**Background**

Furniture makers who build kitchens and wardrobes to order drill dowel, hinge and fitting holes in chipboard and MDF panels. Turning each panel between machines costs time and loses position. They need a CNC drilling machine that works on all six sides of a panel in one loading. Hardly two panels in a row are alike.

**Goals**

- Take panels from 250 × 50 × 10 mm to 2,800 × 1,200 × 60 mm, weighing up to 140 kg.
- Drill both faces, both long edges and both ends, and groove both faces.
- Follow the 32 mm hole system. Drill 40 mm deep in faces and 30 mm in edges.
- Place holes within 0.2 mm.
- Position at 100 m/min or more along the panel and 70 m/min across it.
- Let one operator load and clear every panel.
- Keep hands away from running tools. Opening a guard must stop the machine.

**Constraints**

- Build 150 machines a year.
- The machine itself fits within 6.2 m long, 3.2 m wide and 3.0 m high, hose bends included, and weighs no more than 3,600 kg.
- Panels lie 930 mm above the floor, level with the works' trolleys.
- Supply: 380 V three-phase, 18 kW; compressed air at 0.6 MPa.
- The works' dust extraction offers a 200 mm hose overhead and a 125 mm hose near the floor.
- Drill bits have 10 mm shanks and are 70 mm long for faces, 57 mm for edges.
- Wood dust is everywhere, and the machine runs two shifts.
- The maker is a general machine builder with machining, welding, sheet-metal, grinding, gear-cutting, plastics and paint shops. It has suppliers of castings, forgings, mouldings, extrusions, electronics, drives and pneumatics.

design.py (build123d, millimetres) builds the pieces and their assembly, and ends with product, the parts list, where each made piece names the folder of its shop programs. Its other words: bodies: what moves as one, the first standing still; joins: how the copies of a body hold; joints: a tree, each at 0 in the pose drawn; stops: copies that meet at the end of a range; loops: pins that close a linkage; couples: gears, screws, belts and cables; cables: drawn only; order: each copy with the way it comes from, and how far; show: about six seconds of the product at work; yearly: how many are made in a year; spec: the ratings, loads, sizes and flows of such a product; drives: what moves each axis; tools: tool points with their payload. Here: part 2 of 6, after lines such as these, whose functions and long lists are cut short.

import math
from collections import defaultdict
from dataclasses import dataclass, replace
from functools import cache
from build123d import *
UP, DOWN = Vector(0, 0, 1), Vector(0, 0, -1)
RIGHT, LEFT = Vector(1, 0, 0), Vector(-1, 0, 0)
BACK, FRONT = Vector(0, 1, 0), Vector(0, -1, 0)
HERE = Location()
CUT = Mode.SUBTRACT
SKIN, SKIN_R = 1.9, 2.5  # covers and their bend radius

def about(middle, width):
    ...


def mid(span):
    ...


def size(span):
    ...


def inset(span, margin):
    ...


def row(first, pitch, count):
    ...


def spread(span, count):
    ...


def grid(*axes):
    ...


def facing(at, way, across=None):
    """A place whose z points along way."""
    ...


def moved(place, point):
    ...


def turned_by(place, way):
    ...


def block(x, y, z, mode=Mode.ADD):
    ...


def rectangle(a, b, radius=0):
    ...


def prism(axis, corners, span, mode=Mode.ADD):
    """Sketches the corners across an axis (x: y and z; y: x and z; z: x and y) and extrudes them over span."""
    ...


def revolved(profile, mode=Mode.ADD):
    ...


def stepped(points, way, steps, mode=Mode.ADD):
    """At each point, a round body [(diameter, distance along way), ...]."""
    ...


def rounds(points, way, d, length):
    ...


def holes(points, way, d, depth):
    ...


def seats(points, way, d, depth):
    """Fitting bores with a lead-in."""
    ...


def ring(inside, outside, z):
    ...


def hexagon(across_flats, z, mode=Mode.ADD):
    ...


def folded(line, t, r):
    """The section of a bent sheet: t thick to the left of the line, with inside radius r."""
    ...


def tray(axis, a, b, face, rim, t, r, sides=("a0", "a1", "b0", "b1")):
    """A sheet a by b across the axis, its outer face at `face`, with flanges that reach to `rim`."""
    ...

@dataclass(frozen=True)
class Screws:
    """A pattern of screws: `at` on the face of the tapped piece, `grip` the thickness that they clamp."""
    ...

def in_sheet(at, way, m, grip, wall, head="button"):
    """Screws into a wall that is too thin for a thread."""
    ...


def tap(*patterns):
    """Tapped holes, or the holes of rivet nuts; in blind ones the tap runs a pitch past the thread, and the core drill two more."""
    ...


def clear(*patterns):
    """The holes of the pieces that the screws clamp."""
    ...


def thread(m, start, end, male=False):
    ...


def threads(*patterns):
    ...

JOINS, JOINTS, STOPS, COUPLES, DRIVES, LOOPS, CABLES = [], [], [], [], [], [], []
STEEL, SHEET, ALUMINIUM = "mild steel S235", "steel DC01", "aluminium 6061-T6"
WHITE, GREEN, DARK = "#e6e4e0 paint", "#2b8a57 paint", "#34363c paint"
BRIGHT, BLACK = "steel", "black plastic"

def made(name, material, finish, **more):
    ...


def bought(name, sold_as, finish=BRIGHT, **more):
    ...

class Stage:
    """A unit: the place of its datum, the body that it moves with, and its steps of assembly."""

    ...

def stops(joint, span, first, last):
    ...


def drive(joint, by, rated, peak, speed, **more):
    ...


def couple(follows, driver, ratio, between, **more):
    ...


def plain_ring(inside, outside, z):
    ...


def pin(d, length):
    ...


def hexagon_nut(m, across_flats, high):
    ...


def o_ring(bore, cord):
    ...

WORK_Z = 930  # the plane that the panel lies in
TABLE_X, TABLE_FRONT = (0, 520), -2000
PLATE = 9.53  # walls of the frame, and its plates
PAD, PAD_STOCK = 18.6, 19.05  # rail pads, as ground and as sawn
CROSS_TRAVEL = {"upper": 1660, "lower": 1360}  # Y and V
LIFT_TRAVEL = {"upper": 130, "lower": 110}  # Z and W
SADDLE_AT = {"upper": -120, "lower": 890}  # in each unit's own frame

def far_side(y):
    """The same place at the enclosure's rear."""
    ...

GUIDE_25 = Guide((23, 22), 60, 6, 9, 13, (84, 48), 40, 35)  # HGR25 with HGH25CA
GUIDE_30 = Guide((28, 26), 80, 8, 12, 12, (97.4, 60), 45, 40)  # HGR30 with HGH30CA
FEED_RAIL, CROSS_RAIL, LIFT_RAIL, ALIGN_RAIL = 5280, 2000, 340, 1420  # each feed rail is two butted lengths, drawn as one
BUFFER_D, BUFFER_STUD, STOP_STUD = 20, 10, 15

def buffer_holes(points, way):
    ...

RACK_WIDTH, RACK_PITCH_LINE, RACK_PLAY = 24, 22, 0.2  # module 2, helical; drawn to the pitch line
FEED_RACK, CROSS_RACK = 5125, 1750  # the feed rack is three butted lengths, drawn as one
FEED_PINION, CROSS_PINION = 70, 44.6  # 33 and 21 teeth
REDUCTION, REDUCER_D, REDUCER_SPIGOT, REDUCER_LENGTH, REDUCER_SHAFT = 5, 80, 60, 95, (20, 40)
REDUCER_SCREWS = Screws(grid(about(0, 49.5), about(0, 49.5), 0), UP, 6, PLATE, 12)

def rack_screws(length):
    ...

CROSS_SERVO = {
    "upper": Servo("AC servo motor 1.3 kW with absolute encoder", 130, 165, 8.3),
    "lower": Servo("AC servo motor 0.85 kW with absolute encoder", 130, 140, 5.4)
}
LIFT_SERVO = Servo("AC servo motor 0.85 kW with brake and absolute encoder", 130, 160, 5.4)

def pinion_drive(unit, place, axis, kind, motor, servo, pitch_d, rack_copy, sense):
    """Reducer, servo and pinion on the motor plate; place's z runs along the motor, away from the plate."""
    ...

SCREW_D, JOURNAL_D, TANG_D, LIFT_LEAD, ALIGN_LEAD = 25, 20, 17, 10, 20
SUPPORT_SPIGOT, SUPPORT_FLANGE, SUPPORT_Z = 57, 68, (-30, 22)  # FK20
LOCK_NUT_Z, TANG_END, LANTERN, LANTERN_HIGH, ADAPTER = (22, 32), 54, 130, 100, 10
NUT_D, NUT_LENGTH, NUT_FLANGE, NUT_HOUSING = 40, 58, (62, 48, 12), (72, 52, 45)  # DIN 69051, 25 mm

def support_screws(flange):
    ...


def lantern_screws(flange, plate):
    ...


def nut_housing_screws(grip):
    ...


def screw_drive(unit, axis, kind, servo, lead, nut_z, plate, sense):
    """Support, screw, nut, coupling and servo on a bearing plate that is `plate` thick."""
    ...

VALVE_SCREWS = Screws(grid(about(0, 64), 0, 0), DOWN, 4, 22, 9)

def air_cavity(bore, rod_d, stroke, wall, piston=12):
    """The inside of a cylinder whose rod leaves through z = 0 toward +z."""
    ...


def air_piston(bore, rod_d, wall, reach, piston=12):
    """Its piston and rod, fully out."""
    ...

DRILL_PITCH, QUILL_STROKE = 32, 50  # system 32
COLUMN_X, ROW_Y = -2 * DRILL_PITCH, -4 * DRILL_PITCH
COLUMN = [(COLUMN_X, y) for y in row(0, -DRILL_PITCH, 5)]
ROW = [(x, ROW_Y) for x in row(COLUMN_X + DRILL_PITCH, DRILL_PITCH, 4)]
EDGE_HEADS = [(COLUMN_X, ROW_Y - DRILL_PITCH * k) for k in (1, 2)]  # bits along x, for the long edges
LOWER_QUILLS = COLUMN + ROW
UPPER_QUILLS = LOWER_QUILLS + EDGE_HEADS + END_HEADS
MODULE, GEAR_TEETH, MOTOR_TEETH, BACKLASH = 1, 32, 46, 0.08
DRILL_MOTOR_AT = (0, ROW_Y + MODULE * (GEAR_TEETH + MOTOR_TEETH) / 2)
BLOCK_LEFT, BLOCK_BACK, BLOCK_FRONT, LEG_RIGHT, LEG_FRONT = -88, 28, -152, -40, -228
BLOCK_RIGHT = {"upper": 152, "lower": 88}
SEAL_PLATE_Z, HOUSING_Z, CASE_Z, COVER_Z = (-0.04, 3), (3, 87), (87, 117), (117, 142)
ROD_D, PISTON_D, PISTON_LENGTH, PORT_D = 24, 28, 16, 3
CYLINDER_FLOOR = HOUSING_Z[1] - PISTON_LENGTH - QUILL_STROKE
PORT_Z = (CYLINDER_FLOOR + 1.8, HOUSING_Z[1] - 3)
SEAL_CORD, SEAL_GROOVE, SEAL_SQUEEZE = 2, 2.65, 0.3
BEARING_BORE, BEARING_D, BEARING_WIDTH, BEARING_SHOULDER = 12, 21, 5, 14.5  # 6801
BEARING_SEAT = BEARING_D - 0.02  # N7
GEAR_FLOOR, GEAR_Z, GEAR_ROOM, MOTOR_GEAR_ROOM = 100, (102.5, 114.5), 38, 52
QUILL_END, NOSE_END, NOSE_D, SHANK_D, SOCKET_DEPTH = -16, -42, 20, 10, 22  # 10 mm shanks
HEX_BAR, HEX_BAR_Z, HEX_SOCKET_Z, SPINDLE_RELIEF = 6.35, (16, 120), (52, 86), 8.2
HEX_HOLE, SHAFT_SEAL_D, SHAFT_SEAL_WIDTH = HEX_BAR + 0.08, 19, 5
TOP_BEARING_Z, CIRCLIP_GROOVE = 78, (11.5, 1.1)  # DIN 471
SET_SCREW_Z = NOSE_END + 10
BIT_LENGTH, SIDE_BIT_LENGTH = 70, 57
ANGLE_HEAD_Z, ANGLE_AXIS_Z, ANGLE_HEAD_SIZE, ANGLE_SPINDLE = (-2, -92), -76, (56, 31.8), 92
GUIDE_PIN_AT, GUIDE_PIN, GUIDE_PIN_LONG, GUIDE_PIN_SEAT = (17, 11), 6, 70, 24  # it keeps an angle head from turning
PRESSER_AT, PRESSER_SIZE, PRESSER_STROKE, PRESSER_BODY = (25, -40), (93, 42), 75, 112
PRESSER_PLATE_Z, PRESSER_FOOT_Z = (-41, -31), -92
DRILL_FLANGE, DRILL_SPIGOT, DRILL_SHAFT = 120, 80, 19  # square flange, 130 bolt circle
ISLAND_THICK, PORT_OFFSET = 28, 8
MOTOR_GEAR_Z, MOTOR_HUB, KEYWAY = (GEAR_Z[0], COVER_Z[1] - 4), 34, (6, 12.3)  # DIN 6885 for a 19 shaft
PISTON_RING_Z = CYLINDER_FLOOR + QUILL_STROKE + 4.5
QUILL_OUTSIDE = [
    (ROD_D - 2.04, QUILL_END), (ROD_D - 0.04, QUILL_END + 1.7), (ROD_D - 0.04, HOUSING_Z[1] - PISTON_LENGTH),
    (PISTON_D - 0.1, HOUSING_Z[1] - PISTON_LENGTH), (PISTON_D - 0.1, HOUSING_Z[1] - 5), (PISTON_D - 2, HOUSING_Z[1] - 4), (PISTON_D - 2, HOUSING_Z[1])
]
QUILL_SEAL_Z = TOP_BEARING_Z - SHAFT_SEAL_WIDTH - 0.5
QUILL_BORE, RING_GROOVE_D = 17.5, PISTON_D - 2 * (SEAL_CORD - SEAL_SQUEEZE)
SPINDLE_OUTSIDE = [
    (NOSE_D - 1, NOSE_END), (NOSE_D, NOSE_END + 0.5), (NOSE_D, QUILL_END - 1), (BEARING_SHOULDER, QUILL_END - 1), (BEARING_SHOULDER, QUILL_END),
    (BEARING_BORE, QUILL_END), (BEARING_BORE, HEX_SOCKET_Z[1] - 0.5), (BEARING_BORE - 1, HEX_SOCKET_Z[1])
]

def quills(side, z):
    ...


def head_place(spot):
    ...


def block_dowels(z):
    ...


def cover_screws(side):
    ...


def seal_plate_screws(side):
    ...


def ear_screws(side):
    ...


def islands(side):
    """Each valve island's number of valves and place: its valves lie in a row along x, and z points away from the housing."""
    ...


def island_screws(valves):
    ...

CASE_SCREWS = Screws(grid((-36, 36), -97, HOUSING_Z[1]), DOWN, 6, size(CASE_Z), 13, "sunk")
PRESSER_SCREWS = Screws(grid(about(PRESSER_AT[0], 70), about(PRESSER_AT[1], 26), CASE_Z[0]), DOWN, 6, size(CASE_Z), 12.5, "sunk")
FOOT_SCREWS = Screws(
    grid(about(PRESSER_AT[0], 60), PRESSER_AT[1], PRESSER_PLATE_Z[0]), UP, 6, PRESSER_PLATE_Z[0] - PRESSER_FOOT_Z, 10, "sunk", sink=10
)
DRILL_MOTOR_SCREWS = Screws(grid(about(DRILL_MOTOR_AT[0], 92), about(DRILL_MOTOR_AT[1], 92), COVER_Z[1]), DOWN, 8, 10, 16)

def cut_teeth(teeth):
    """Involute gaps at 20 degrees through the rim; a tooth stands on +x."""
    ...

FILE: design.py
@made("Motor gear", "case-hardening steel 16MnCr5", BRIGHT)
def make_motor_gear():
    tip = MODULE * (MOTOR_TEETH + 2)
    with BuildPart() as part:
        stepped([Vector()], UP, [(tip, GEAR_Z[0]), (tip, GEAR_Z[1]), (MOTOR_HUB, GEAR_Z[1]), (MOTOR_HUB, MOTOR_GEAR_Z[1])])
        cut_teeth(MOTOR_TEETH)
        seats([Vector(0, 0, MOTOR_GEAR_Z[1])], DOWN, DRILL_SHAFT - 0.02, size(MOTOR_GEAR_Z))
        block((0, KEYWAY[1]), about(0, KEYWAY[0]), MOTOR_GEAR_Z, CUT)
    return part.part


@made("Drive bar", "alloy steel 42CrMo4", BRIGHT)
def make_drive_bar():
    with BuildPart() as part:
        hexagon(HEX_BAR, HEX_BAR_Z)
    return part.part


@made("Quill", "alloy steel 42CrMo4", BRIGHT)
def make_quill():
    with BuildPart() as part:
        stepped([Vector()], UP, QUILL_OUTSIDE)
        groove = about(PISTON_RING_Z, SEAL_GROOVE)
        revolved([(RING_GROOVE_D, groove[0]), (PISTON_D, groove[0]), (PISTON_D, groove[1]), (RING_GROOVE_D, groove[1])], CUT)
        holes([Vector(0, 0, QUILL_END)], UP, QUILL_BORE, HOUSING_Z[1] - QUILL_END)
        holes([Vector(0, 0, QUILL_END)], UP, BEARING_SEAT, BEARING_WIDTH)
        seats([Vector(0, 0, HOUSING_Z[1])], DOWN, BEARING_SEAT, HOUSING_Z[1] - TOP_BEARING_Z)
        holes([Vector(0, 0, TOP_BEARING_Z)], DOWN, SHAFT_SEAL_D, TOP_BEARING_Z - QUILL_SEAL_Z)
    return part.part


@made("Drill spindle", "alloy steel 42CrMo4", BRIGHT)
def make_drill_spindle():
    with BuildPart() as part:
        stepped([Vector()], UP, SPINDLE_OUTSIDE)
        groove = (TOP_BEARING_Z + BEARING_WIDTH, TOP_BEARING_Z + BEARING_WIDTH + CIRCLIP_GROOVE[1])
        revolved([(CIRCLIP_GROOVE[0], groove[0]), (NOSE_D, groove[0]), (NOSE_D, groove[1]), (CIRCLIP_GROOVE[0], groove[1])], CUT)
        holes([Vector(0, 0, NOSE_END)], UP, SPINDLE_RELIEF, HEX_SOCKET_Z[0] - NOSE_END)
        seats([Vector(0, 0, NOSE_END)], UP, SHANK_D + 0.02, SOCKET_DEPTH)
        hexagon(HEX_HOLE, HEX_SOCKET_Z, CUT)
        holes([Vector(NOSE_D / 2, 0, SET_SCREW_Z)], LEFT, 5, 7)
    return part.part


@bought("Spindle bearing outer", "BEARING 6801")
def make_spindle_bearing_outer():
    return plain_ring(15.1, BEARING_D, (0, BEARING_WIDTH))


@bought("Spindle bearing inner", "BEARING 6801")
def make_spindle_bearing_inner():
    return plain_ring(BEARING_BORE, 14.9, (0, BEARING_WIDTH))


@bought("Quill seal", "ORING 24x2", "black rubber", material="rubber NBR")
def make_quill_seal():
    return o_ring(ROD_D, SEAL_CORD)


@bought("Shaft seal", "rotary shaft seal 12 x 19 x 5 for 10 bar", "black rubber", material="rubber FKM", grams=2)
def make_shaft_seal():
    heel, lip = BEARING_BORE + 1.5, BEARING_BORE - 0.4
    with BuildPart() as part:
        revolved([(heel, 0), (SHAFT_SEAL_D, 0), (SHAFT_SEAL_D, SHAFT_SEAL_WIDTH), (heel, SHAFT_SEAL_WIDTH), (lip, SHAFT_SEAL_WIDTH / 2)])
    return part.part


@bought("Spindle plug", "ISO2338 8x10")
def make_spindle_plug():
    return pin(8, 10)


@bought("Spindle circlip", "circlip DIN 471 12x1", "blackened steel", material="spring steel", grams=0.5, flexible=True)
def make_spindle_circlip():
    with BuildPart() as part:
        ring(CIRCLIP_GROOVE[0], 14.8, (0, 1))
        block((0, 9), about(0, 2), (0, 1), CUT)
    return part.part


@bought("Bit screw", "ISO4026 M5x6")
def make_bit_screw():
    with BuildPart() as part:
        stepped([Vector()], UP, [(3.8, -6), (5, -5.4), (5, 0)])
        hexagon(2.5, (-2, 0), CUT)
    return part.part


def shank(length):
    """The 10 mm shank with its flat; z = 0 is its end, and the tool points to -z."""
    stepped([Vector()], DOWN, [(SHANK_D - 0.8, 0), (SHANK_D, 1), (SHANK_D, length)])
    block((SHANK_D / 2 - 1, SHANK_D), about(0, SHANK_D), (-18, 0), CUT)


def bit(d, length):
    with BuildPart() as part:
        shank(26)
        body = [(min(d - 0.6, 9.6), 26), (min(d - 0.6, 9.6), length - 12), (d, length - 12), (d, length - 1.5), (2, length - 1.5), (0, length)]
        stepped([Vector()], DOWN, body)
        for side in (-1, 1):
            block((side * 0.2 * d, side * d), (0, side * d), (-length, -30 if d < 10 else 12 - length), CUT)
    return part.part


@bought("Dowel drill right", "carbide dowel drill 8 x 70, shank 10, right-hand", "blackened steel", grams=26)
def make_dowel_drill_right():
    return bit(8, BIT_LENGTH)


@bought("Dowel drill left", "carbide dowel drill 8 x 70, shank 10, left-hand", "#d8531e paint", grams=26)
def make_dowel_drill_left():
    return bit(8, BIT_LENGTH)


@bought("Hinge drill", "carbide hinge drill 35 x 70, shank 10, right-hand", "blackened steel", grams=85)
def make_hinge_drill():
    return bit(35, BIT_LENGTH)


@bought("Edge drill right", "carbide dowel drill 8 x 57, shank 10, right-hand", "blackened steel", grams=22)
def make_edge_drill_right():
    return bit(8, SIDE_BIT_LENGTH)


@bought("Edge drill left", "carbide dowel drill 8 x 57, shank 10, left-hand", "#d8531e paint", grams=22)
def make_edge_drill_left():
    return bit(8, SIDE_BIT_LENGTH)


ANGLE_HEAD = "double-ended drilling head, bevel gearbox 1:1, with clamp collar and guide pin"
ANGLE_SOCKETS = [facing((side * (ANGLE_SPINDLE / 2 - SOCKET_DEPTH), 0, ANGLE_AXIS_Z), LEFT * side, UP) for side in (-1, 1)]
SET_SCREW_AT = facing((NOSE_D / 2, 0, SET_SCREW_Z - NOSE_END - SOCKET_DEPTH), RIGHT)  # from the end of a shank


@bought("Angle head", ANGLE_HEAD, "anodised aluminium", grams=380)
def make_angle_head():
    with BuildPart() as part:
        prism("z", rectangle(about(0, ANGLE_HEAD_SIZE[0]), about(0, ANGLE_HEAD_SIZE[1]), 2), ANGLE_HEAD_Z)
        top = ANGLE_HEAD_Z[0]
        stepped([Vector(*GUIDE_PIN_AT, top)], UP, [(GUIDE_PIN - 0.03, 0), (GUIDE_PIN - 0.03, GUIDE_PIN_LONG - 1), (GUIDE_PIN - 1.5, GUIDE_PIN_LONG)])
        stepped(
            [Vector(0, 0, top)], DOWN,
            [
                (ROD_D - 0.06, 0), (ROD_D - 0.06, top - QUILL_END), (NOSE_D + 2, top - QUILL_END), (NOSE_D + 2, top - NOSE_END + 2),
                (SHANK_D + 0.1, top - NOSE_END + 2), (SHANK_D + 0.1, top - ANGLE_AXIS_Z)
            ],
            CUT
        )
        holes([Vector(-ANGLE_SPINDLE / 2, 0, ANGLE_AXIS_Z)], RIGHT, NOSE_D + 0.1, ANGLE_SPINDLE)
        holes([Vector(-ANGLE_SPINDLE / 2, 0, SET_SCREW_Z)], RIGHT, 10, ANGLE_SPINDLE)
    return part.part


@bought("Angle head input", ANGLE_HEAD)
def make_angle_head_input():
    with BuildPart() as part:
        shank(NOSE_END + SOCKET_DEPTH - ANGLE_AXIS_Z - NOSE_D / 2 - 0.5)
    return part.part


@bought(
    "Angle head spindle", ANGLE_HEAD,
    threads=[thread(5, moved(p * SET_SCREW_AT, (0, 0, 0)), moved(p * SET_SCREW_AT, (0, 0, -5))) for p in ANGLE_SOCKETS]
)
def make_angle_head_spindle():
    with BuildPart() as part:
        rounds([Vector(-ANGLE_SPINDLE / 2, 0, ANGLE_AXIS_Z)], RIGHT, NOSE_D, ANGLE_SPINDLE)
        for socket in ANGLE_SOCKETS:
            holes([socket.position], turned_by(socket, DOWN), SHANK_D + 0.02, SOCKET_DEPTH)
            holes([(socket * SET_SCREW_AT).position], DOWN, 5, 7)
    return part.part


DRILL_MOTOR = "three-phase motor 380 V 2.2 kW 2800 rpm, flange 120"


@bought("Drill motor", DRILL_MOTOR, "#25272b paint", grams=15500)
def make_drill_motor():
    half = DRILL_FLANGE / 2
    with BuildPart() as part:
        prism("z", rectangle((-half, half), (-half, half), 6), (0, 205))
        for x, y in ((-1, -1), (1, -1), (1, 1), (-1, 1)):
            block((x * 36, x * half), (y * 36, y * half), (10, 205), CUT)
        for x in row(-24, 12, 5):
            block(about(x, 5), (-half, 6 - half), (20, 195), CUT)
        stepped([Vector()], UP, [(DRILL_SPIGOT, -3), (DRILL_SPIGOT, 205), (100, 205), (100, 242), (88, 250)])
        block((half, half + 36), about(0, 68), (110, 185))
        holes([Vector(0, 0, -3)], UP, 25.1, 63)
        clear(DRILL_MOTOR_SCREWS.placed(Pos(-DRILL_MOTOR_AT[0], -DRILL_MOTOR_AT[1], -COVER_Z[1])))
    return part.part


@bought("Drill motor shaft", DRILL_MOTOR)
def make_drill_motor_shaft():
    with BuildPart() as part:
        stepped([Vector()], UP, [(DRILL_SHAFT - 1, -39.5), (DRILL_SHAFT, -39), (DRILL_SHAFT, -4), (25, -4), (25, 59.8)])
        block((0, KEYWAY[1] - 0.3), about(0, KEYWAY[0] - 0.02), (-36, -8))
    return part.part


def valve_island(valves):
    wide = valves * DRILL_PITCH - 18
    with BuildPart() as part:
        block(about(0, wide), about(0, size(PORT_Z) + 5), (0, ISLAND_THICK))
        for x in spread(about(0, (valves - 2) * DRILL_PITCH), valves - 1):
            block(about(x, 3), about(0, size(PORT_Z) + 5), (12, ISLAND_THICK), CUT)
        holes(grid(spread(about(0, (valves - 1) * DRILL_PITCH), valves), about(0, size(PORT_Z)), 0), UP, PORT_D, 8)
        clear(island_screws(valves))
    return part.part


@bought("Valve island 7", "island of seven 5/2 solenoid valves 24 V 1 W", "#2c4f8f paint", grams=760)
def make_valve_island_7():
    return valve_island(7)


@bought("Valve island 6", "island of six 5/2 solenoid valves 24 V 1 W", "#2c4f8f paint", grams=650)
def make_valve_island_6():
    return valve_island(6)


@bought("Valve island 5", "island of five 5/2 solenoid valves 24 V 1 W", "#2c4f8f paint", grams=540)
def make_valve_island_5():
    return valve_island(5)


@bought("Valve island 4", "island of four 5/2 solenoid valves 24 V 1 W", "#2c4f8f paint", grams=430)
def make_valve_island_4():
    return valve_island(4)


PRESSER = "guided air cylinder 25 x 75"
PRESSER_TOP = CASE_Z[0] - 8


@bought("Presser cylinder", PRESSER, "anodised aluminium", grams=900, threads=threads(PRESSER_SCREWS))
def make_presser_cylinder():
    x, y = PRESSER_AT
    with BuildPart() as part:
        prism("z", rectangle(about(x, PRESSER_SIZE[0]), about(y, PRESSER_SIZE[1]), 5), (CASE_Z[0] - PRESSER_BODY, CASE_Z[0]))
        stepped([Vector(x, y, PRESSER_TOP)], DOWN, [(25, 0), (25, PRESSER_STROKE + 12), (12.1, PRESSER_STROKE + 12), (12.1, PRESSER_BODY)], CUT)
        holes(grid(about(x, 60), y, PRESSER_TOP - 12), DOWN, 14.06, PRESSER_BODY)
        tap(PRESSER_SCREWS)
    return part.part


@bought("Presser ram", PRESSER, grams=520, threads=threads(FOOT_SCREWS))
def make_presser_ram():
    x, y = PRESSER_AT
    with BuildPart() as part:
        block(about(x, PRESSER_SIZE[0] - 2), about(y, PRESSER_SIZE[1] - 4), PRESSER_PLATE_Z)
        stepped([Vector(x, y, PRESSER_TOP)], DOWN, [(24.9, 0), (24.9, 12), (12, 12), (12, PRESSER_TOP - PRESSER_PLATE_Z[1])])
        rounds(grid(about(x, 60), y, PRESSER_PLATE_Z[1]), UP, 14, PRESSER_TOP - 14 - PRESSER_PLATE_Z[1])
        tap(FOOT_SCREWS)
    return part.part


@made("Pressure foot", "acetal (POM)", BLACK)
def make_pressure_foot():
    x, y = PRESSER_AT
    with BuildPart() as part:
        prism("z", rectangle((x - 60, x + 47), (y - 64, y + 25), 8), (PRESSER_FOOT_Z, PRESSER_FOOT_Z + 18))
        prism("z", rectangle(about(x, 86), about(y, 36), 8), (PRESSER_FOOT_Z, PRESSER_PLATE_Z[0]))
        clear(FOOT_SCREWS)
    return part.part


@bought("Block dowel", "ISO2338 8x60")
def make_block_dowel():
    return pin(8, 60)


def bearing(stage, at, way, outer_body, inner_body, travel=None):
    return stage.unit([("Spindle bearing outer", outer_body), ("Spindle bearing inner", inner_body)], at, way, travel)


def build_drill_block(side, datum, slide):
    """One motor turns all spindles through the gears; air pushes out the quills that are needed."""
    title, spots = side.capitalize(), UPPER_QUILLS if side == "upper" else LOWER_QUILLS
    unit, motor = Stage(f"{side} drill block", datum, slide), f"{side} drill motor"
    parity = {spot: round((spot[0] + spot[1]) / DRILL_PITCH) % 2 for spot in spots}
    place = {
        spot: Pos(*spot) * Rot(
            Z=180 / GEAR_TEETH * parity[spot] + (0 if spot[1] > ROW_Y or spot in EDGE_HEADS else -90)
            + 180 * (spot[0] == COLUMN_X and spot[1] != ROW_Y)
        )
        for spot in spots
    }
    names = {spot: [f"{side} {kind} {n}" for kind in ("gear", "quill", "spindle")] for n, spot in enumerate(spots, 1)}
    case = unit.put(f"{title} drill housing")
    unit.put("Quill seal", quills(side, HOUSING_Z[0] + SEAL_GROOVE / 2), DOWN, 10)
    unit.put(f"{title} seal plate", way=DOWN, travel=20)
    unit.screw(seal_plate_screws(side))
    unit.put("Block dowel", block_dowels(HOUSING_Z[1] - 13), UP, 20, press=case)
    quill, spindle, gear, bar = {}, {}, {}, {}
    for spot, (gear_body, quill_body, spindle_body) in names.items():
        cartridge = Stage(quill_body + " set", datum * place[spot], quill_body)
        quill[spot] = cartridge.put("Quill")
        cartridge.put("Quill seal", Pos(Z=PISTON_RING_Z), UP, 20)
        cartridge.put("Shaft seal", Pos(Z=QUILL_SEAL_Z), UP, 20, press=quill[spot])
        low = bearing(cartridge, Pos(Z=QUILL_END), DOWN, quill_body, spindle_body, 10)
        spindle[spot] = cartridge.put("Drill spindle", way=DOWN, travel=110, body=spindle_body, press=low[1])
        cartridge.put("Spindle plug", Pos(Z=NOSE_END + SOCKET_DEPTH + 0.5), DOWN, 40, spindle_body, glue=spindle[spot])
        high = bearing(cartridge, Pos(Z=TOP_BEARING_Z), UP, quill_body, spindle_body, 15)
        cartridge.put("Spindle circlip", Pos(Z=TOP_BEARING_Z + BEARING_WIDTH), UP, 10, spindle_body, snap=spindle[spot])
        JOINS.extend([[low[0], quill[spot], "press"], [high[0], quill[spot], "press"], [high[1], spindle[spot], "press"]])
        unit.group(cartridge, UP, 170)
    case_set = Stage(f"{side} gear case set", datum, slide)
    gears = case_set.put(f"{title} gear case")
    case_set.put("Shaft seal", quills(side, CASE_Z[0]), DOWN, 10, press=gears)
    unit.group(case_set, UP, 55)
    unit.screw(CASE_SCREWS)
    if side == "upper":
        cylinder, ram = unit.unit([("Presser cylinder", slide), ("Presser ram", "presser")], way=DOWN, travel=135)
        unit.screw(PRESSER_SCREWS)
        unit.put("Pressure foot", way=DOWN, travel=20, body="presser")
        unit.screw(FOOT_SCREWS, body="presser")
        unit.joint("presser", "slide", slide, (*PRESSER_AT, 0), DOWN, (0, PRESSER_STROKE))
        stops("presser", (0, PRESSER_STROKE), [cylinder, ram], [cylinder, ram])
        drive("presser", [cylinder, ram], 290, 290, 300)
    top_rings = []
    for spot, (gear_body, _, _) in names.items():
        wheel = Stage(gear_body + " set", datum * place[spot], gear_body)
        gear[spot] = wheel.put("Spindle gear")
        bar[spot] = wheel.put("Drive bar", way=DOWN, travel=40, glue=gear[spot])  # retaining compound, which also seals it
        low = bearing(wheel, Pos(Z=GEAR_FLOOR - BEARING_WIDTH), DOWN, slide, gear_body, 90)
        high = bearing(wheel, Pos(Z=COVER_Z[0]), UP, slide, gear_body, 10)
        JOINS.extend([[low[1], gear[spot], "press"], [high[1], gear[spot], "press"], [low[0], gears, "press"]])
        top_rings.append(high[0])
        unit.group(wheel, UP, 125)
    unit.put(f"{title} gear cover", travel=25, press=top_rings)
    unit.screw(cover_screws(side))
    motor_set, phase = Stage(motor + " set", datum * Pos(*DRILL_MOTOR_AT), slide), Rot(Z=180 / MOTOR_TEETH - 90)
    stator, shaft = motor_set.unit([("Drill motor", slide), ("Drill motor shaft", motor, phase)], Pos(Z=COVER_Z[1]))
    pinion = motor_set.put("Motor gear", phase, DOWN, 45, motor, press=shaft)
    unit.group(motor_set, UP, 50)
    unit.screw(DRILL_MOTOR_SCREWS)
    unit.joint(motor, "hinge", slide, (*DRILL_MOTOR_AT, COVER_Z[1]), DOWN)
    drive(motor, [stator, shaft], 7.5, 18, 2800 * 6)
    first = (DRILL_MOTOR_AT[0], ROW_Y)
    for spot in sorted(spots, key=lambda s: abs(s[0] - first[0]) + abs(s[1] - first[1])):
        gear_body, quill_body, spindle_body = names[spot]
        unit.joint(gear_body, "hinge", slide, (*spot, mid(GEAR_Z)), DOWN)
        unit.joint(quill_body, "slide", slide, (*spot, CYLINDER_FLOOR), DOWN, (0, QUILL_STROKE))
        unit.joint(spindle_body, "hinge", quill_body, (*spot, CYLINDER_FLOOR), DOWN)
        if spot == first:
            couple(gear_body, motor, -MOTOR_TEETH / GEAR_TEETH, [gear[spot], pinion])
        else:
            step = (math.copysign(DRILL_PITCH, first[0] - spot[0]), 0) if spot[1] == ROW_Y else (0, math.copysign(DRILL_PITCH, ROW_Y - spot[1]))
            before = (spot[0] + step[0], spot[1] + step[1])
            couple(gear_body, names[before][0], -1, [gear[spot], gear[before]])
        couple(spindle_body, gear_body, 1, [spindle[spot], bar[spot]])
        stops(quill_body, (0, QUILL_STROKE), [quill[spot], gears], [quill[spot], case])
        drive(quill_body, [case, quill[spot]], 370, 370, 300)  # outward; it draws in with 98 N
    for spot in spots:
        _, quill_body, spindle_body = names[spot]
        socket = place[spot] * Pos(Z=NOSE_END + SOCKET_DEPTH)
        if spot in LOWER_QUILLS:
            tool = "Hinge drill" if spot == COLUMN[0] and side == "upper" else ("Dowel drill right", "Dowel drill left")[parity[spot]]
            unit.put(tool, socket, DOWN, 30, spindle_body)
        else:
            head, side_body = head_place(spot), spindle_body + " output"
            box, inlet, outlet = unit.unit(
                [("Angle head", quill_body), ("Angle head input", spindle_body, head.inverse() * socket), ("Angle head spindle", side_body)], head,
                DOWN, GUIDE_PIN_LONG + 10
            )
            JOINS.append([box, quill[spot], "clamp"])
            for end, tool in zip(ANGLE_SOCKETS, ("Edge drill left", "Edge drill right")[:: 1 - 2 * parity[spot]]):
                unit.put(tool, head * end, turned_by(head * end, DOWN), 30, side_body)
                unit.put("Bit screw", head * end * SET_SCREW_AT, UP, 8, side_body)
            unit.joint(side_body, "hinge", quill_body, (*spot, ANGLE_AXIS_Z), turned_by(head, RIGHT))
            couple(side_body, spindle_body, 1, [outlet, inlet], unit=True)
        unit.put("Bit screw", socket * SET_SCREW_AT, turned_by(socket, RIGHT), 8, spindle_body)
    return unit


def fit_islands(unit, side, datum):
    for valves, place in islands(side):
        unit.put(f"Valve island {valves}", datum * place, turned_by(place, UP), 10)
        unit.screw(island_screws(valves).placed(datum * place))


# ======== Cross units: datum in the work plane, in x midway between the saddle's runners, z away from the panel
# The lower unit is the upper one turned over.

BEAM_X, BEAM_Y, BEAM_H = (-720, 1730), (800, 1054), (265, 569.8)
CROSS_DATUM = {"upper": Pos(0, 0, WORK_Z), "lower": Pos(1190, 0, WORK_Z) * Rot(Y=180)}
CROSS_AXES = {"upper": ("Y", "Z"), "lower": ("V", "W")}
SADDLE_START, CROSS_RAIL_H, CROSS_RAIL_X, RUNNER_X = -170, (310, 525), -340, (-110, 110)
PAD_FACE = BEAM_Y[0] - PAD
NEAR_PAD, FAR_PAD = ((-380, 1700), (285, 348.5)), ((-535, 1680), (462, 550.9))
CROSS_RACK_X, CROSS_RACK_H = -530, 490
CROSS_PINION_AT = (-320, CROSS_RACK_H - RACK_PITCH_LINE - RACK_PLAY - CROSS_PINION / 2)

SLAB = 25  # saddle, slide and carriages
SADDLE_X, SADDLE_H = (-240, 185), (230, 600)
SADDLE_Y = (PAD_FACE - GUIDE_30.height - SLAB, PAD_FACE - GUIDE_30.height)
SLIDE_X, SLIDE_H = (-225, 182), (233, 580)
SLIDE_Y = (SADDLE_Y[0] - GUIDE_25.height - SLAB, SADDLE_Y[0] - GUIDE_25.height)
LIFT_RAIL_H, LIFT_RUNNER_H, LIFT_NUT_H, BEARING_PLATE = 250, (425, 545), 555, 30
SCREW_Y = SLIDE_Y[1] + NUT_HOUSING[1] / 2
LIFT_DATUM = Pos(0, SCREW_Y, SADDLE_H[1] + BEARING_PLATE)
BLOCK_DATUM = Pos(0, SLIDE_Y[0] - BLOCK_BACK, 230)
ROUTER_X, ROUTER_STROKE, AIR_SLIDE_H, AIR_SLIDE, ROUTER_BODY_H = -170, 50, (245, 525), (92, 35, 15), (245, 465)
TABLE_FACE = SLIDE_Y[0] - AIR_SLIDE[1] - AIR_SLIDE[2]
ROUTER_Y, ROUTER_NOSE_H, CUTTER_TIP_H = TABLE_FACE - 63, 185, 140

CROSS_RAILS = [facing((CROSS_RAIL_X, PAD_FACE, h), FRONT, RIGHT) for h in CROSS_RAIL_H]
CROSS_RACK_AT = facing((CROSS_RACK_X, PAD_FACE, CROSS_RACK_H), DOWN, RIGHT)
CROSS_RUNNERS = [facing((x, PAD_FACE, h), FRONT, RIGHT) for x in RUNNER_X for h in CROSS_RAIL_H]
LIFT_RAILS = [facing((x, SADDLE_Y[0], LIFT_RAIL_H), FRONT, UP) for x in RUNNER_X]
LIFT_RUNNERS = [facing((x, SADDLE_Y[0], h), FRONT, UP) for x in RUNNER_X for h in LIFT_RUNNER_H]
CROSS_MOTOR_AT = facing((CROSS_PINION_AT[0], SADDLE_Y[1], CROSS_PINION_AT[1]), FRONT, RIGHT)
STOP_REACH = RUNNER_X[1] + GUIDE_30.runner[0] / 2 + BUFFER_D / 2
CROSS_STOPS = {
    end: Vector(x, PAD_FACE, CROSS_RAIL_H[0] + 25)
    for end, x in [("start", SADDLE_START - STOP_REACH), *[(side, SADDLE_START + travel + STOP_REACH) for side, travel in CROSS_TRAVEL.items()]]
}
LIFT_STOP = Vector(RUNNER_X[1] - 22.5, SADDLE_Y[0], LIFT_RUNNER_H[0] - LIFT_TRAVEL["upper"] - (GUIDE_25.runner[0] + BUFFER_D) / 2)
TOP_BUFFER = Vector(100, mid(SLIDE_Y), SADDLE_H[1])

SADDLE_SCREWS = GUIDE_30.runner_screws(SLAB).placed(*CROSS_RUNNERS)
SLIDE_SCREWS = GUIDE_25.runner_screws(SLAB).placed(*LIFT_RUNNERS)
LIFT_RAIL_SCREWS = GUIDE_25.rail_screws(LIFT_RAIL).placed(*LIFT_RAILS)
LIFT_NUT_SCREWS = nut_housing_screws(SLAB).placed(Pos(0, SCREW_Y, LIFT_NUT_H))
CROSS_PLATE_SCREWS = Screws(grid([-222, -186], SADDLE_Y[1], about(CROSS_PINION_AT[1], 56)), BACK, 8, SLAB, PLATE, "sunk", through=True)
BEARING_PLATE_SCREWS = Screws(grid([-135, -80, 80, 135], mid(SADDLE_Y), SADDLE_H[1]), DOWN, 8, BEARING_PLATE, 16)
AIR_SLIDE_SCREWS = Screws(grid(about(ROUTER_X, 40), SLIDE_Y[0], [290, 500]), BACK, 6, AIR_SLIDE[1], 14, "sunk", sink=18)
ROUTER_SCREWS = Screws(grid(about(ROUTER_X, 72), TABLE_FACE, [ROUTER_BODY_H[0] - 12, ROUTER_BODY_H[1] + 14]), BACK, 8, 12, 14)
SLIDE_VALVES_AT = facing((0, SLIDE_Y[0], 495), FRONT)  # for the router slide, and above for the presser and the cups


def edge_screws(end, grip):
    """Masts or cheeks on the saddle's left (0) or right (1) edge."""
    return Screws(grid(SADDLE_X[end], mid(SADDLE_Y), [340, 380, 520, 570]), (RIGHT, LEFT)[end], 8, grip, 17)


@made("Saddle", ALUMINIUM, WHITE)
def make_saddle():
    with BuildPart() as part:
        prism("y", rectangle(SADDLE_X, SADDLE_H, 4), SADDLE_Y)
        prism("y", rectangle(about(0, NUT_HOUSING[0] + 8), (355, 578), 10), SADDLE_Y, CUT)
        clear(SADDLE_SCREWS, CROSS_PLATE_SCREWS)
        tap(LIFT_RAIL_SCREWS, BEARING_PLATE_SCREWS, edge_screws(0, 0), edge_screws(1, 0), Screws([LIFT_STOP], BACK, 10, 0, STOP_STUD + 1))
    return part.part


@made("Slide", ALUMINIUM, "anodised aluminium")
def make_slide():
    with BuildPart() as part:
        prism("y", rectangle(SLIDE_X, SLIDE_H, 4), SLIDE_Y)
        prism("y", rectangle(about(0, 110), (340, 470), 12), SLIDE_Y, CUT)
        clear(SLIDE_SCREWS, LIFT_NUT_SCREWS)
        ears = {tuple(p) for side in BLOCK_RIGHT for p in ear_screws(side).placed(BLOCK_DATUM).at}
        tap(replace(ear_screws("upper"), at=[Vector(p) for p in sorted(ears)]), AIR_SLIDE_SCREWS, VALVE_SCREWS.placed(SLIDE_VALVES_AT))
    return part.part


@made("Bearing plate", ALUMINIUM, "anodised aluminium")
def make_bearing_plate():
    with BuildPart() as part:
        prism("z", rectangle(about(0, 300), about(0, LANTERN), 6), (-BEARING_PLATE, 0))
        seats([Vector()], DOWN, SUPPORT_SPIGOT + 0.03, BEARING_PLATE)
        tap(support_screws(0), lantern_screws(0, BEARING_PLATE), buffer_holes([TOP_BUFFER], UP).placed(LIFT_DATUM.inverse()))
        clear(BEARING_PLATE_SCREWS.placed(LIFT_DATUM.inverse()))
    return part.part


@made("Cross motor plate", STEEL, "zinc steel")
def make_cross_motor_plate():
    with BuildPart() as part:
        prism("z", rectangle((-52, 150), about(0, 92), 6), (-PLATE, 0))
        holes([Vector()], DOWN, REDUCER_SPIGOT + 0.3, PLATE)
        clear(REDUCER_SCREWS)
        tap(CROSS_PLATE_SCREWS.placed(CROSS_MOTOR_AT.inverse()))
    return part.part


AIR_TABLE = "slide-table air cylinder 25 x 50, twin bore, with roller guides"
ROUTER = "air-cooled router spindle motor 380 V 3.5 kW 18000 rpm, collet clamp ER25"
GUIDE_TONGUE = [
    (ROUTER_X + side * x, SLIDE_Y[0] - y) for side, order in ((1, 1), (-1, -1))
    for x, y in [(32, AIR_SLIDE[1] - 12), (38, AIR_SLIDE[1] - 4), (38, AIR_SLIDE[1])][::order]
]


@bought("Router slide", AIR_TABLE, "anodised aluminium", grams=2100)
def make_router_slide():
    face = SLIDE_Y[0] - AIR_SLIDE[1]
    with BuildPart() as part:
        block(about(ROUTER_X, AIR_SLIDE[0]), (face + 12, SLIDE_Y[0]), AIR_SLIDE_H)
        prism("z", GUIDE_TONGUE, AIR_SLIDE_H)
        block(about(ROUTER_X, 20.2), (face, face + 16), (380 - ROUTER_STROKE, 410), CUT)
        clear(AIR_SLIDE_SCREWS)
    return part.part


@bought("Router slide table", AIR_TABLE, "anodised aluminium", grams=1300, threads=threads(ROUTER_SCREWS))
def make_router_slide_table():
    face, high = SLIDE_Y[0] - AIR_SLIDE[1], (ROUTER_BODY_H[0] - 25, AIR_SLIDE_H[1] - 10)
    with BuildPart() as part:
        block(about(ROUTER_X, AIR_SLIDE[0]), (TABLE_FACE, face + 11.5), high)
        prism("z", [(x + math.copysign(0.05, x - ROUTER_X), y - 0.05 * (y < face + 1)) for x, y in GUIDE_TONGUE], high, CUT)
        block(about(ROUTER_X, 20), (face - 1, face + 15), (380, 410))
        holes([Vector(p.X, TABLE_FACE, p.Z) for p in AIR_SLIDE_SCREWS.at], BACK, 12, AIR_SLIDE[2])
        tap(replace(ROUTER_SCREWS, through=True))
    return part.part


@bought("Router", ROUTER, "aluminium", grams=8600)
def make_router():
    low, high = ROUTER_BODY_H
    with BuildPart() as part:
        block(about(ROUTER_X, AIR_SLIDE[0]), (TABLE_FACE - 12, TABLE_FACE), (low - 24, high + 26))
        prism("z", rectangle(about(ROUTER_X, AIR_SLIDE[0]), about(ROUTER_Y, 102), 8), ROUTER_BODY_H)
        block(about(ROUTER_X, 70), (ROUTER_Y, TABLE_FACE), ROUTER_BODY_H)
        stepped([Vector(ROUTER_X, ROUTER_Y, 0)], UP, [(50, low - 32), (56, low), (56, high + 30), (48, high + 36)])
        block(about(ROUTER_X, 50), (ROUTER_Y - 71, ROUTER_Y - 50), (high - 70, high - 15))
        holes([Vector(ROUTER_X, ROUTER_Y, low - 32)], UP, 30.1, 120)
        clear(ROUTER_SCREWS)
    return part.part


@bought("Router shaft", ROUTER)
def make_router_shaft():
    with BuildPart() as part:
        stepped([Vector(ROUTER_X, ROUTER_Y, ROUTER_NOSE_H)], UP, [(34, 0), (42, 4), (42, 20), (30, 20), (30, 147.9)])
        holes([Vector(ROUTER_X, ROUTER_Y, ROUTER_NOSE_H)], UP, 12.7, 32)  # ER25 collet
    return part.part


@bought("Router cutter", "carbide grooving cutter 10, shank 12.7", grams=55)
def make_router_cutter():
    with BuildPart() as part:
        stepped([Vector(ROUTER_X, ROUTER_Y, CUTTER_TIP_H)], UP, [(10, 0), (10, 32), (12.7, 36), (12.7, 75)])
        for side in (-1, 1):
            block((ROUTER_X + side * 2, ROUTER_X + side * 6), (ROUTER_Y, ROUTER_Y + side * 6), (CUTTER_TIP_H, CUTTER_TIP_H + 30), CUT)
    return part.part


# ---- Lower support plate
# It is fixed in the work plane, so the lower drills come within 150 of the gripped edge only while no gripper is in the slot

SLOT_Y = (386.2, 660)  # between the work plates
SUPPORT_THICK, SUPPORT_Y = 9.3, inset(SLOT_Y, 6)
SUPPORT_X = (SADDLE_X[0] - PLATE, SADDLE_X[1] + PLATE)
CHEEK_AT = [SUPPORT_X[0], SADDLE_X[1]]
ARM_THICK, LOWER_ARM_Y, LOWER_ARM_H = 6.35, (145, 590), about(335, 50.8)
SUPPORT_PLATE_SCREWS = Screws(
    grid([x + PLATE / 2 for x in CHEEK_AT], spread(inset(SUPPORT_Y, 25), 3), SUPPORT_THICK), UP, 4, SUPPORT_THICK, 9, "flat"
)


@made("Support cheek", STEEL, WHITE)
def make_support_cheek():
    with BuildPart() as part:
        corners = [
            (SADDLE_Y[1], 590, 5), (SADDLE_Y[1], 290, 30), (SUPPORT_Y[1], 120, 30), (SUPPORT_Y[1], SUPPORT_THICK), (SUPPORT_Y[0], SUPPORT_THICK),
            (SUPPORT_Y[0], 70, 30), (680, 590, 10)
        ]
        prism("x", corners, (0, PLATE))
        prism("x", [(470, 70, 15), (600, 70, 15), (670, 300, 15), (650, 390, 15)], (0, PLATE), CUT)
        clear(edge_screws(0, PLATE).placed(Pos(-CHEEK_AT[0])))
        tap(replace(SUPPORT_PLATE_SCREWS, at=SUPPORT_PLATE_SCREWS.at[:3]).placed(Pos(-CHEEK_AT[0])))
    return part.part


@made("Lower chain arm", STEEL, WHITE)
def make_lower_chain_arm():
    with BuildPart() as part:
        block((-ARM_THICK, 0), LOWER_ARM_Y, LOWER_ARM_H)
    return part.part


@made("Support plate", STEEL, "chrome")
def make_support_plate():
    left, right, front, back = COLUMN_X - 20, ROW[-1][0] + 20, BLOCK_DATUM.position.Y + ROW_Y - 20, BLOCK_DATUM.position.Y + 20
    with BuildPart() as part:
        prism("z", rectangle((SUPPORT_X[0] - 2, SUPPORT_X[1] + 2), SUPPORT_Y, 6), (0, SUPPORT_THICK))
        prism(
            "z",
            [(left, front, 19), (right, front, 19), (right, front + 40, 19), (left + 40, front + 40, 10), (left + 40, back, 19), (left, back, 19)],
            (0, SUPPORT_THICK), CUT
        )
        holes([Vector(ROUTER_X, ROUTER_Y, 0)], UP, 60, SUPPORT_THICK)
        clear(SUPPORT_PLATE_SCREWS)
    return part.part


# ---- Dust gear of the upper saddle

MAST, MAST_Y, CAP_H = 4.76, (345, SADDLE_Y[1]), (1226, 1340)
MAST_AT, STAY_H = [SADDLE_X[0] - MAST, SADDLE_X[1]], 325
CAP_HALF, CAP_FRONT_HALF, CAP_Y, CAP_SHOULDER, CAP_FLOOR, CAP_TOP = 270, 218, (150, 750), 230, 3.42, 2.66
CAP_PLAN = [
    (-CAP_FRONT_HALF, CAP_Y[0]), (CAP_FRONT_HALF, CAP_Y[0]), (CAP_HALF, CAP_SHOULDER, 4), (CAP_HALF, CAP_Y[1], 4), (-CAP_HALF, CAP_Y[1], 4),
    (-CAP_HALF, CAP_SHOULDER, 4)
]
DUCT_WALL, HOSE_D, MAIN_D, CUP_TUBE_D, HOSE_WALL = 1.6, 152.4, 203.2, 146.05, 3  # 150 and 200 dust ports
HOSE_X, CUP_X, HOSE_Y, MAIN_Y, SPIGOT_LONG, MAIN_LONG = 165, 235, 250, 330, 50, 90
HOSE_H, SLEEVE_H = (385, CAP_H[0] - 4), (262, 430)
CUP_WIDE, CUP_Y, CUP_H, BRUSH_H, CUP_SHEET, CUP_LIFT = 222, (160, 375), (55, 150), 20, 1.52, 100
CUP_ROD, CUP_ROD_LENGTH, LIFTER_REACH = (167, 352), 1090, 130
LIFTER_SCREWS = in_sheet(grid(about(0, 44), 0, 0), UP, 4, 7, CAP_TOP, "cap")
LIFTER_AT = [Pos(side * CUP_ROD[0], CUP_ROD[1], CAP_H[1]) * Rot(X=180) for side in (1, -1)]
CAP_TOP_NUTS = LIFTER_SCREWS.placed(*[Pos(Z=-CAP_H[1]) * place for place in LIFTER_AT])
LIFTER = "air cylinder 25 x 100, front flange"
CHAIN_ARM_H = (850, 926.2)


@made("Dust mast", STEEL, WHITE)
def make_dust_mast():
    with BuildPart() as part:
        prism("x", rectangle(MAST_Y, (STAY_H, CAP_H[0])), (0, MAST))
        for high in ((395, 740), (800, 1160)):
            prism("x", rectangle((MAST_Y[0] + 55, MAST_Y[1] - 60), high, 40), (0, MAST), CUT)
        clear(edge_screws(0, MAST).placed(Pos(-MAST_AT[0])))
    return part.part


@made("Chain arm", STEEL, WHITE)
def make_chain_arm():
    with BuildPart() as part:
        block((0, ARM_THICK), (0, 130), CHAIN_ARM_H)
    return part.part

@made("Duct stay", STEEL, WHITE)
def make_duct_stay():
    with BuildPart() as part:
        prism("z", rectangle(about(0, 180), (HOSE_Y - 90, 420), 25), (-MAST, 0))
        holes([Vector(0, HOSE_Y, 0)], DOWN, HOSE_D + 0.8, MAST)
        holes(grid(about(0, 2 * (CUP_X - CUP_ROD[0])), CUP_ROD[1], 0), DOWN, 9, MAST)
    return part.part


@made("Cap floor", STEEL, WHITE)
def make_cap_floor():
    with BuildPart() as part:
        prism("z", CAP_PLAN, (0, CAP_FLOOR))
        holes(grid((-HOSE_X, HOSE_X), HOSE_Y, 0), UP, HOSE_D - 2 * DUCT_WALL, CAP_FLOOR)
        holes(grid((-CUP_ROD[0], CUP_ROD[0]), CUP_ROD[1], 0), UP, 14, CAP_FLOOR)
    return part.part


@made("Cap top", SHEET, WHITE)
def make_cap_top():
    with BuildPart() as part:
        prism("z", CAP_PLAN, (-CAP_TOP, 0))
        holes([Vector(0, MAIN_Y, 0)], DOWN, MAIN_D - 2 * DUCT_WALL, CAP_TOP)
        holes(grid((-CUP_ROD[0], CUP_ROD[0]), CUP_ROD[1], 0), DOWN, 14, CAP_TOP)
        tap(CAP_TOP_NUTS)
    return part.part


@made("Cap side", SHEET, WHITE)
def make_cap_side():
    with BuildPart() as part:
        line = [(CAP_FRONT_HALF + 1, CAP_Y[0] + 1.5), (CAP_HALF, CAP_SHOULDER), (CAP_HALF, CAP_Y[1]), (0.2, CAP_Y[1])]
        prism("z", folded(line, SKIN, SKIN_R), about(0, size(CAP_H) - CAP_FLOOR - CAP_TOP))
    return part.part


@made("Cap front", SHEET, GREEN)
def make_cap_front():
    with BuildPart() as part:
        prism("y", rectangle(about(0, 2 * CAP_FRONT_HALF), (0, size(CAP_H)), 2), (-SKIN, 0))
    return part.part


@made("Hose spigot", STEEL, WHITE)
def make_hose_spigot():
    return plain_ring(HOSE_D - 2 * DUCT_WALL, HOSE_D, (0, SPIGOT_LONG))


@made("Main spigot", STEEL, WHITE)
def make_main_spigot():
    return plain_ring(MAIN_D - 2 * DUCT_WALL, MAIN_D, (0, MAIN_LONG))


HOSE_GREY, CUP_GREEN = "#77765f", "#1f4a38 paint"


@made("Cup sleeve", STEEL, HOSE_GREY + " paint")
def make_cup_sleeve():
    return plain_ring(HOSE_D - 2 * DUCT_WALL, HOSE_D, SLEEVE_H)


@made("Cup tube", STEEL, HOSE_GREY + " paint")
def make_cup_tube():
    return plain_ring(CUP_TUBE_D - 2 * DUCT_WALL, CUP_TUBE_D, (CUP_H[1], 300))


@made("Dust cup", SHEET, CUP_GREEN)
def make_dust_cup():
    with BuildPart() as part:
        tray("z", about(0, CUP_WIDE), CUP_Y, CUP_H[1], CUP_H[0], CUP_SHEET, 2, ("a0", "a1", "b0"))
        holes([Vector(0, HOSE_Y, CUP_H[1])], DOWN, CUP_TUBE_D - 2 * DUCT_WALL, CUP_SHEET)
        holes(grid(about(0, 2 * (CUP_X - CUP_ROD[0])), CUP_ROD[1], CUP_H[1]), DOWN, 9, CUP_SHEET)
    return part.part


@bought("Cup brush", "strip brush, 50 high", "#1a2a22 plastic", material="PA6", grams=90)
def make_cup_brush():
    left, right = inset(about(0, CUP_WIDE), CUP_SHEET)
    front = CUP_Y[0] + CUP_SHEET
    with BuildPart() as part:
        prism("z", folded([(left, CUP_Y[1]), (left, front), (right, front), (right, CUP_Y[1])], 4, 3), (BRUSH_H, CUP_H[0] + 15))
    return part.part


@bought("Dust hose", "polyurethane dust hose 150 with wire helix", HOSE_GREY + " plastic", material="TPU", grams=1300)
def make_dust_hose():
    """Its cuffs are straight, and it leans outward between them."""
    ribs = spread(inset(HOSE_H, 55), 41)
    lean = lambda h: CUP_X + (HOSE_X - CUP_X) * min(max((h - ribs[0]) / (ribs[-1] - ribs[0]), 0), 1)
    circle = lambda h, d: Wire.make_circle(d / 2, Plane(origin=(lean(h), 0, h)))
    outside = [(HOSE_H[0], 0), *[(h, 7 * (i % 2)) for i, h in enumerate(ribs)], (HOSE_H[1], 0)]
    with BuildPart() as part:
        add(Solid.make_loft([circle(h, HOSE_D + 2 * HOSE_WALL + rib) for h, rib in outside], ruled=True))
        add(Solid.make_loft([circle(h, HOSE_D) for h in (HOSE_H[0], ribs[0], ribs[-1], HOSE_H[1])], ruled=True), mode=CUT)
    return part.part


@bought("Extraction hose", "polyurethane dust hose 200 with wire helix", HOSE_GREY + " plastic", material="TPU", grams=900)
def make_extraction_hose():
    """Only its first bend, toward the works' extraction."""
    straight, radius = 75, 230
    with BuildPart() as part:
        ring(MAIN_D, MAIN_D + 2 * HOSE_WALL, (0, straight))
        with BuildSketch(Plane.XY.offset(straight)):
            Circle(MAIN_D / 2 + HOSE_WALL)
            Circle(MAIN_D / 2, mode=CUT)
        revolve(axis=Axis((radius, 0, straight), (0, 1, 0)), revolution_arc=85)
    return part.part


def band_clip(d):
    with BuildPart() as part:
        ring(d, d + 1.6, (0, 12))
        block(about(0, 26), (d / 2 + 0.4, d / 2 + 9), (0, 12))
    return part.part


@bought("Hose clip 150", "worm-drive hose clip 150-170", "stainless steel")
def make_hose_clip_150():
    return band_clip(HOSE_D + 2 * HOSE_WALL)


@bought("Hose clip 200", "worm-drive hose clip 200-220", "stainless steel")
def make_hose_clip_200():
    return band_clip(MAIN_D + 2 * HOSE_WALL)


@bought("Cup cylinder", LIFTER, "stainless steel", grams=310)
def make_cup_cylinder():
    with BuildPart() as part:
        prism("z", rectangle(about(0, 58), about(0, 32), 4), (-LIFTER_SCREWS.grip, 0))
        rounds([Vector()], DOWN, 28, 172)
        air_cavity(25, 12, CUP_LIFT, 30)
        clear(LIFTER_SCREWS)
    return part.part


@bought("Cup piston", LIFTER, threads=[thread(8, (0, 0, LIFTER_REACH), (0, 0, LIFTER_REACH - 16))])
def make_cup_piston():
    with BuildPart() as part:
        air_piston(25, 12, 30, LIFTER_REACH)
        holes([Vector(0, 0, LIFTER_REACH)], DOWN, 8, 16)
    return part.part


@bought("Cup rod", f"ROD M8x{CUP_ROD_LENGTH}")
def make_cup_rod():
    with BuildPart() as part:
        rounds([Vector()], DOWN, 8, CUP_ROD_LENGTH)
    return part.part


@bought("Nut M8", "ISO4032 M8")
def make_nut_m8():
    return hexagon_nut(8, 13, 6.8)


def fit_dust_gear(saddle):
    gear = Stage("dust gear", saddle.datum, saddle.body)
    floor = gear.put("Cap floor", Pos(Z=CAP_H[0]))
    spigots = gear.put("Hose spigot", grid((HOSE_X, -HOSE_X), HOSE_Y, CAP_H[0] - SPIGOT_LONG), DOWN, 20, weld=floor)
    masts = gear.put("Dust mast", grid(MAST_AT, 0, 0), DOWN, 20, weld=floor)
    for mast, x in zip(masts, (-CUP_X, CUP_X)):
        gear.put("Duct stay", Pos(x, 0, STAY_H), DOWN, 20, weld=mast)
    gear.put("Chain arm", Pos(MAST_AT[0], MAST_Y[1], 0), BACK, 20, weld=masts[0])
    sides = [gear.put("Cap side", Pos(Z=mid(CAP_H) + (CAP_FLOOR - CAP_TOP) / 2) * Rot(Y=turn), UP, 20, weld=floor) for turn in (0, 180)]
    top = gear.put("Cap top", Pos(Z=CAP_H[1]), UP, 20, weld=sides)
    gear.put("Cap front", Pos(0, CAP_Y[0], CAP_H[0]), FRONT, 20, weld=[floor, top])
    outlet = gear.put("Main spigot", Pos(0, MAIN_Y, CAP_H[1]), UP, 20, weld=top)
    gear.rivet("Cap top", CAP_TOP_NUTS)
    for side, name, spigot, lifter, raised in zip((1, -1), ("drill cup", "router cup"), spigots, LIFTER_AT, (0, CUP_LIFT)):
        hose_set = Stage(name + " hose", saddle.datum, saddle.body)
        hose = hose_set.put("Dust hose", Pos(0, HOSE_Y, 0) * Rot(Z=90 - 90 * side))
        hose_set.put("Hose clip 150", Pos(side * HOSE_X, HOSE_Y, HOSE_H[1] - 30) * Rot(Z=180), UP, 35, clamp=hose)
        hose_set.put("Hose clip 150", Pos(side * CUP_X, HOSE_Y, HOSE_H[0] + 12) * Rot(Z=180), DOWN, 30, clamp=hose)
        gear.group(hose_set, DOWN, 50, [FRONT * 250])
        gear.put("Cup sleeve", Pos(side * CUP_X, HOSE_Y, 0), DOWN, 180, press=hose)
        JOINS.append([hose, spigot, "press"])
        cylinder, piston = gear.unit([("Cup cylinder", None), ("Cup piston", name, Pos(Z=-raised))], lifter, UP, 140)
        gear.screw(LIFTER_SCREWS.placed(lifter))
        rod_x, cup_top = side * CUP_ROD[0], CUP_H[1] + raised
        gear.put("Cup rod", Pos(rod_x, CUP_ROD[1], CAP_H[1] - LIFTER_REACH + 15 + raised), DOWN, CUP_ROD_LENGTH, name)
        gear.put("Nut M8", Pos(rod_x, CUP_ROD[1], cup_top), DOWN, 30, name)
        cup_set = Stage(name + " set", saddle.datum * Pos(side * CUP_X, 0, raised), name)
        cup = cup_set.put("Dust cup")
        cup_set.put("Cup tube", Pos(Y=HOSE_Y), UP, 20, weld=cup)
        cup_set.put("Cup brush", HERE, DOWN, 30, glue=cup)
        gear.group(cup_set, DOWN, 160)
        gear.put("Nut M8", Pos(rod_x, CUP_ROD[1], cup_top - CUP_SHEET - 6.8), DOWN, 20, name)
        span = (-raised, CUP_LIFT - raised)
        gear.joint(name, "slide", saddle.body, (rod_x, CUP_ROD[1], CAP_H[1]), UP, span)
        stops(name, span, [cylinder, piston], [cylinder, piston])
        drive(name, [cylinder, piston], 220, 220, 300)
    bend = Stage("extraction bend", saddle.datum * Pos(0, MAIN_Y, CAP_H[1] + 40), saddle.body)
    bend.put("Hose clip 200", Pos(Z=15), DOWN, 30, clamp=bend.put("Extraction hose", press=outlet))
    gear.group(bend, UP, 60)
    saddle.group(gear, FRONT, 700)
    saddle.screw(edge_screws(0, MAST), edge_screws(1, MAST))


def fit_cross_unit(machine, side):
    """Rails and rack on the beam; then saddle, screw drive, slide, drill block and router."""
    (cross, lift), at = CROSS_AXES[side], SADDLE_AT[side]
    lowered = LIFT_TRAVEL[side] - LIFT_TRAVEL["upper"]
    beam = Stage(f"{side} beam", CROSS_DATUM[side])
    saddle = Stage(f"{side} saddle", beam.datum * Pos(X=at), cross)
    slide = Stage(f"{side} slide", saddle.datum * Pos(Z=lowered), lift)
    beam.steps = saddle.steps = slide.steps = machine.steps

    beam.put("Cross rail", CROSS_RAILS, FRONT, 40)
    beam.screw(GUIDE_30.rail_screws(CROSS_RAIL).placed(*CROSS_RAILS))
    rack_copy = beam.put("Cross rack", CROSS_RACK_AT, FRONT, 40)
    beam.screw(rack_screws(CROSS_RACK).placed(CROSS_RACK_AT))
    runners = saddle.put("Runner block 30", CROSS_RUNNERS, LEFT, at - CROSS_RAIL_X + 170)
    ends = beam.put("Stop pin", [facing(CROSS_STOPS[end], FRONT) for end in ("start", side)], FRONT, 20)

    plate = Stage(f"{side} saddle plate", saddle.datum, cross)
    plate.put("Saddle")
    motor_set = Stage(f"{side} cross drive", saddle.datum, cross)
    motor_set.put("Cross motor plate", CROSS_MOTOR_AT)
    pinion_drive(motor_set, CROSS_MOTOR_AT, cross, "Cross", f"{side.capitalize()} cross servo", CROSS_SERVO[side], CROSS_PINION, rack_copy, 1)
    plate.group(motor_set, LEFT, 100)
    plate.screw(CROSS_PLATE_SCREWS)
    plate.put("Lift rail", LIFT_RAILS, FRONT, 30)
    plate.screw(LIFT_RAIL_SCREWS)
    low_stop = plate.put("Stop pin", facing(LIFT_STOP, FRONT), FRONT, 20)
    saddle.group(plate, FRONT, 60)
    saddle.screw(SADDLE_SCREWS)
    lift_runners = saddle.put("Runner block 25", [Pos(Z=lowered) * place for place in LIFT_RUNNERS], UP, 240, lift)
    span = (SADDLE_START - at, SADDLE_START + CROSS_TRAVEL[side] - at)
    saddle.joint(
        cross, "slide", "frame", (0, PAD_FACE, mid(CROSS_RAIL_H)), RIGHT, span, **({"after": {"drill cup": CUP_LIFT}} if side == "upper" else {})
    )
    stops(cross, span, [runners[0], ends[0]], [runners[2], ends[1]])

    screw_set = Stage(f"{side} screw drive", saddle.datum * LIFT_DATUM, cross)
    screw_set.put("Bearing plate")
    high_stop = screw_set.put("Long buffer" if lowered else "Buffer", LIFT_DATUM.inverse() * facing(TOP_BUFFER, DOWN), DOWN, 15)
    screw_drive(screw_set, lift, "Lift", LIFT_SERVO, LIFT_LEAD, LIFT_NUT_H + lowered - LIFT_DATUM.position.Z, BEARING_PLATE, 1)
    saddle.group(screw_set, FRONT, 150)
    saddle.screw(BEARING_PLATE_SCREWS)

    slab = slide.put("Slide", HERE, FRONT, 80)
    slide.screw(SLIDE_SCREWS, LIFT_NUT_SCREWS)
    if side == "upper":
        slide.put("Valve island 4", SLIDE_VALVES_AT * Pos(X=PORT_OFFSET), FRONT, 10)
        slide.screw(island_screws(4).placed(SLIDE_VALVES_AT * Pos(X=PORT_OFFSET)))
    else:
        slide.put("Solenoid valve", SLIDE_VALVES_AT, FRONT, 10)
        slide.screw(VALVE_SCREWS.placed(SLIDE_VALVES_AT))
    span = (0, LIFT_TRAVEL[side])
    slide.joint(lift, "slide", cross, (0, SADDLE_Y[0], mid(LIFT_RUNNER_H)), DOWN, span)
    stops(lift, span, [slab, high_stop], [lift_runners[2], low_stop])
    slide.group(build_drill_block(side, slide.datum * BLOCK_DATUM, lift), FRONT, 100)
    slide.screw(ear_screws(side).placed(BLOCK_DATUM))
    fit_islands(slide, side, BLOCK_DATUM)

    carrier, shaft_body = f"{side} router slide", f"{side} router"
    base, table = slide.unit([("Router slide", lift), ("Router slide table", carrier)], HERE, FRONT, 60)
    slide.screw(AIR_SLIDE_SCREWS, then=[FRONT * 200])
    router_set = Stage(shaft_body + " set", slide.datum, carrier)
    motor, shaft = router_set.unit([("Router", carrier), ("Router shaft", shaft_body)])
    router_set.put("Router cutter", HERE, DOWN, 40, shaft_body, clamp=shaft)
    slide.group(router_set, FRONT, 60)
    slide.screw(ROUTER_SCREWS, body=carrier)
    slide.joint(carrier, "slide", lift, (ROUTER_X, TABLE_FACE, mid(AIR_SLIDE_H)), DOWN, (0, ROUTER_STROKE))
    slide.joint(shaft_body, "hinge", carrier, (ROUTER_X, ROUTER_Y, ROUTER_BODY_H[0]), DOWN)
    stops(carrier, (0, ROUTER_STROKE), [base, table], [base, table])
    drive(carrier, [base, table], 590, 590, 200)
    drive(shaft_body, [motor, shaft], 1.8, 2.4, 18000 * 6)

    if side == "upper":
        fit_dust_gear(saddle)
    else:
        cheek = Stage("cheek with chain arm", saddle.datum * Pos(X=CHEEK_AT[0]), cross)
        cheek.put("Lower chain arm", HERE, LEFT, 20, weld=cheek.put("Support cheek"))
        saddle.group(cheek, DOWN, 216, then=[LEFT * 200])
        saddle.put("Support cheek", Pos(X=CHEEK_AT[1]), FRONT, 60)
        saddle.screw(edge_screws(0, PLATE), edge_screws(1, PLATE))
        saddle.put("Support plate", HERE, DOWN, 20)
        saddle.screw(SUPPORT_PLATE_SCREWS)


# ======== Gripper beam and grippers

UPPER_BEAM_Z = (WORK_Z + BEAM_H[0], WORK_Z + BEAM_H[1])
LOWER_BEAM_Z = (WORK_Z - BEAM_H[1], WORK_Z - BEAM_H[0])
CAP_THICK, FOOT_THICK = 4.76, 12.7
FEED_X, FEED_Z = about(-301, 203.2), (LOWER_BEAM_Z[1] + FOOT_THICK, LOWER_BEAM_Z[1] + FOOT_THICK + 152.4)
FEED_END = TABLE_FRONT + SKIN + CAP_THICK  # the outer face of the end plate
FEED_Y = (FEED_END + PLATE, far_side(FEED_END + PLATE))
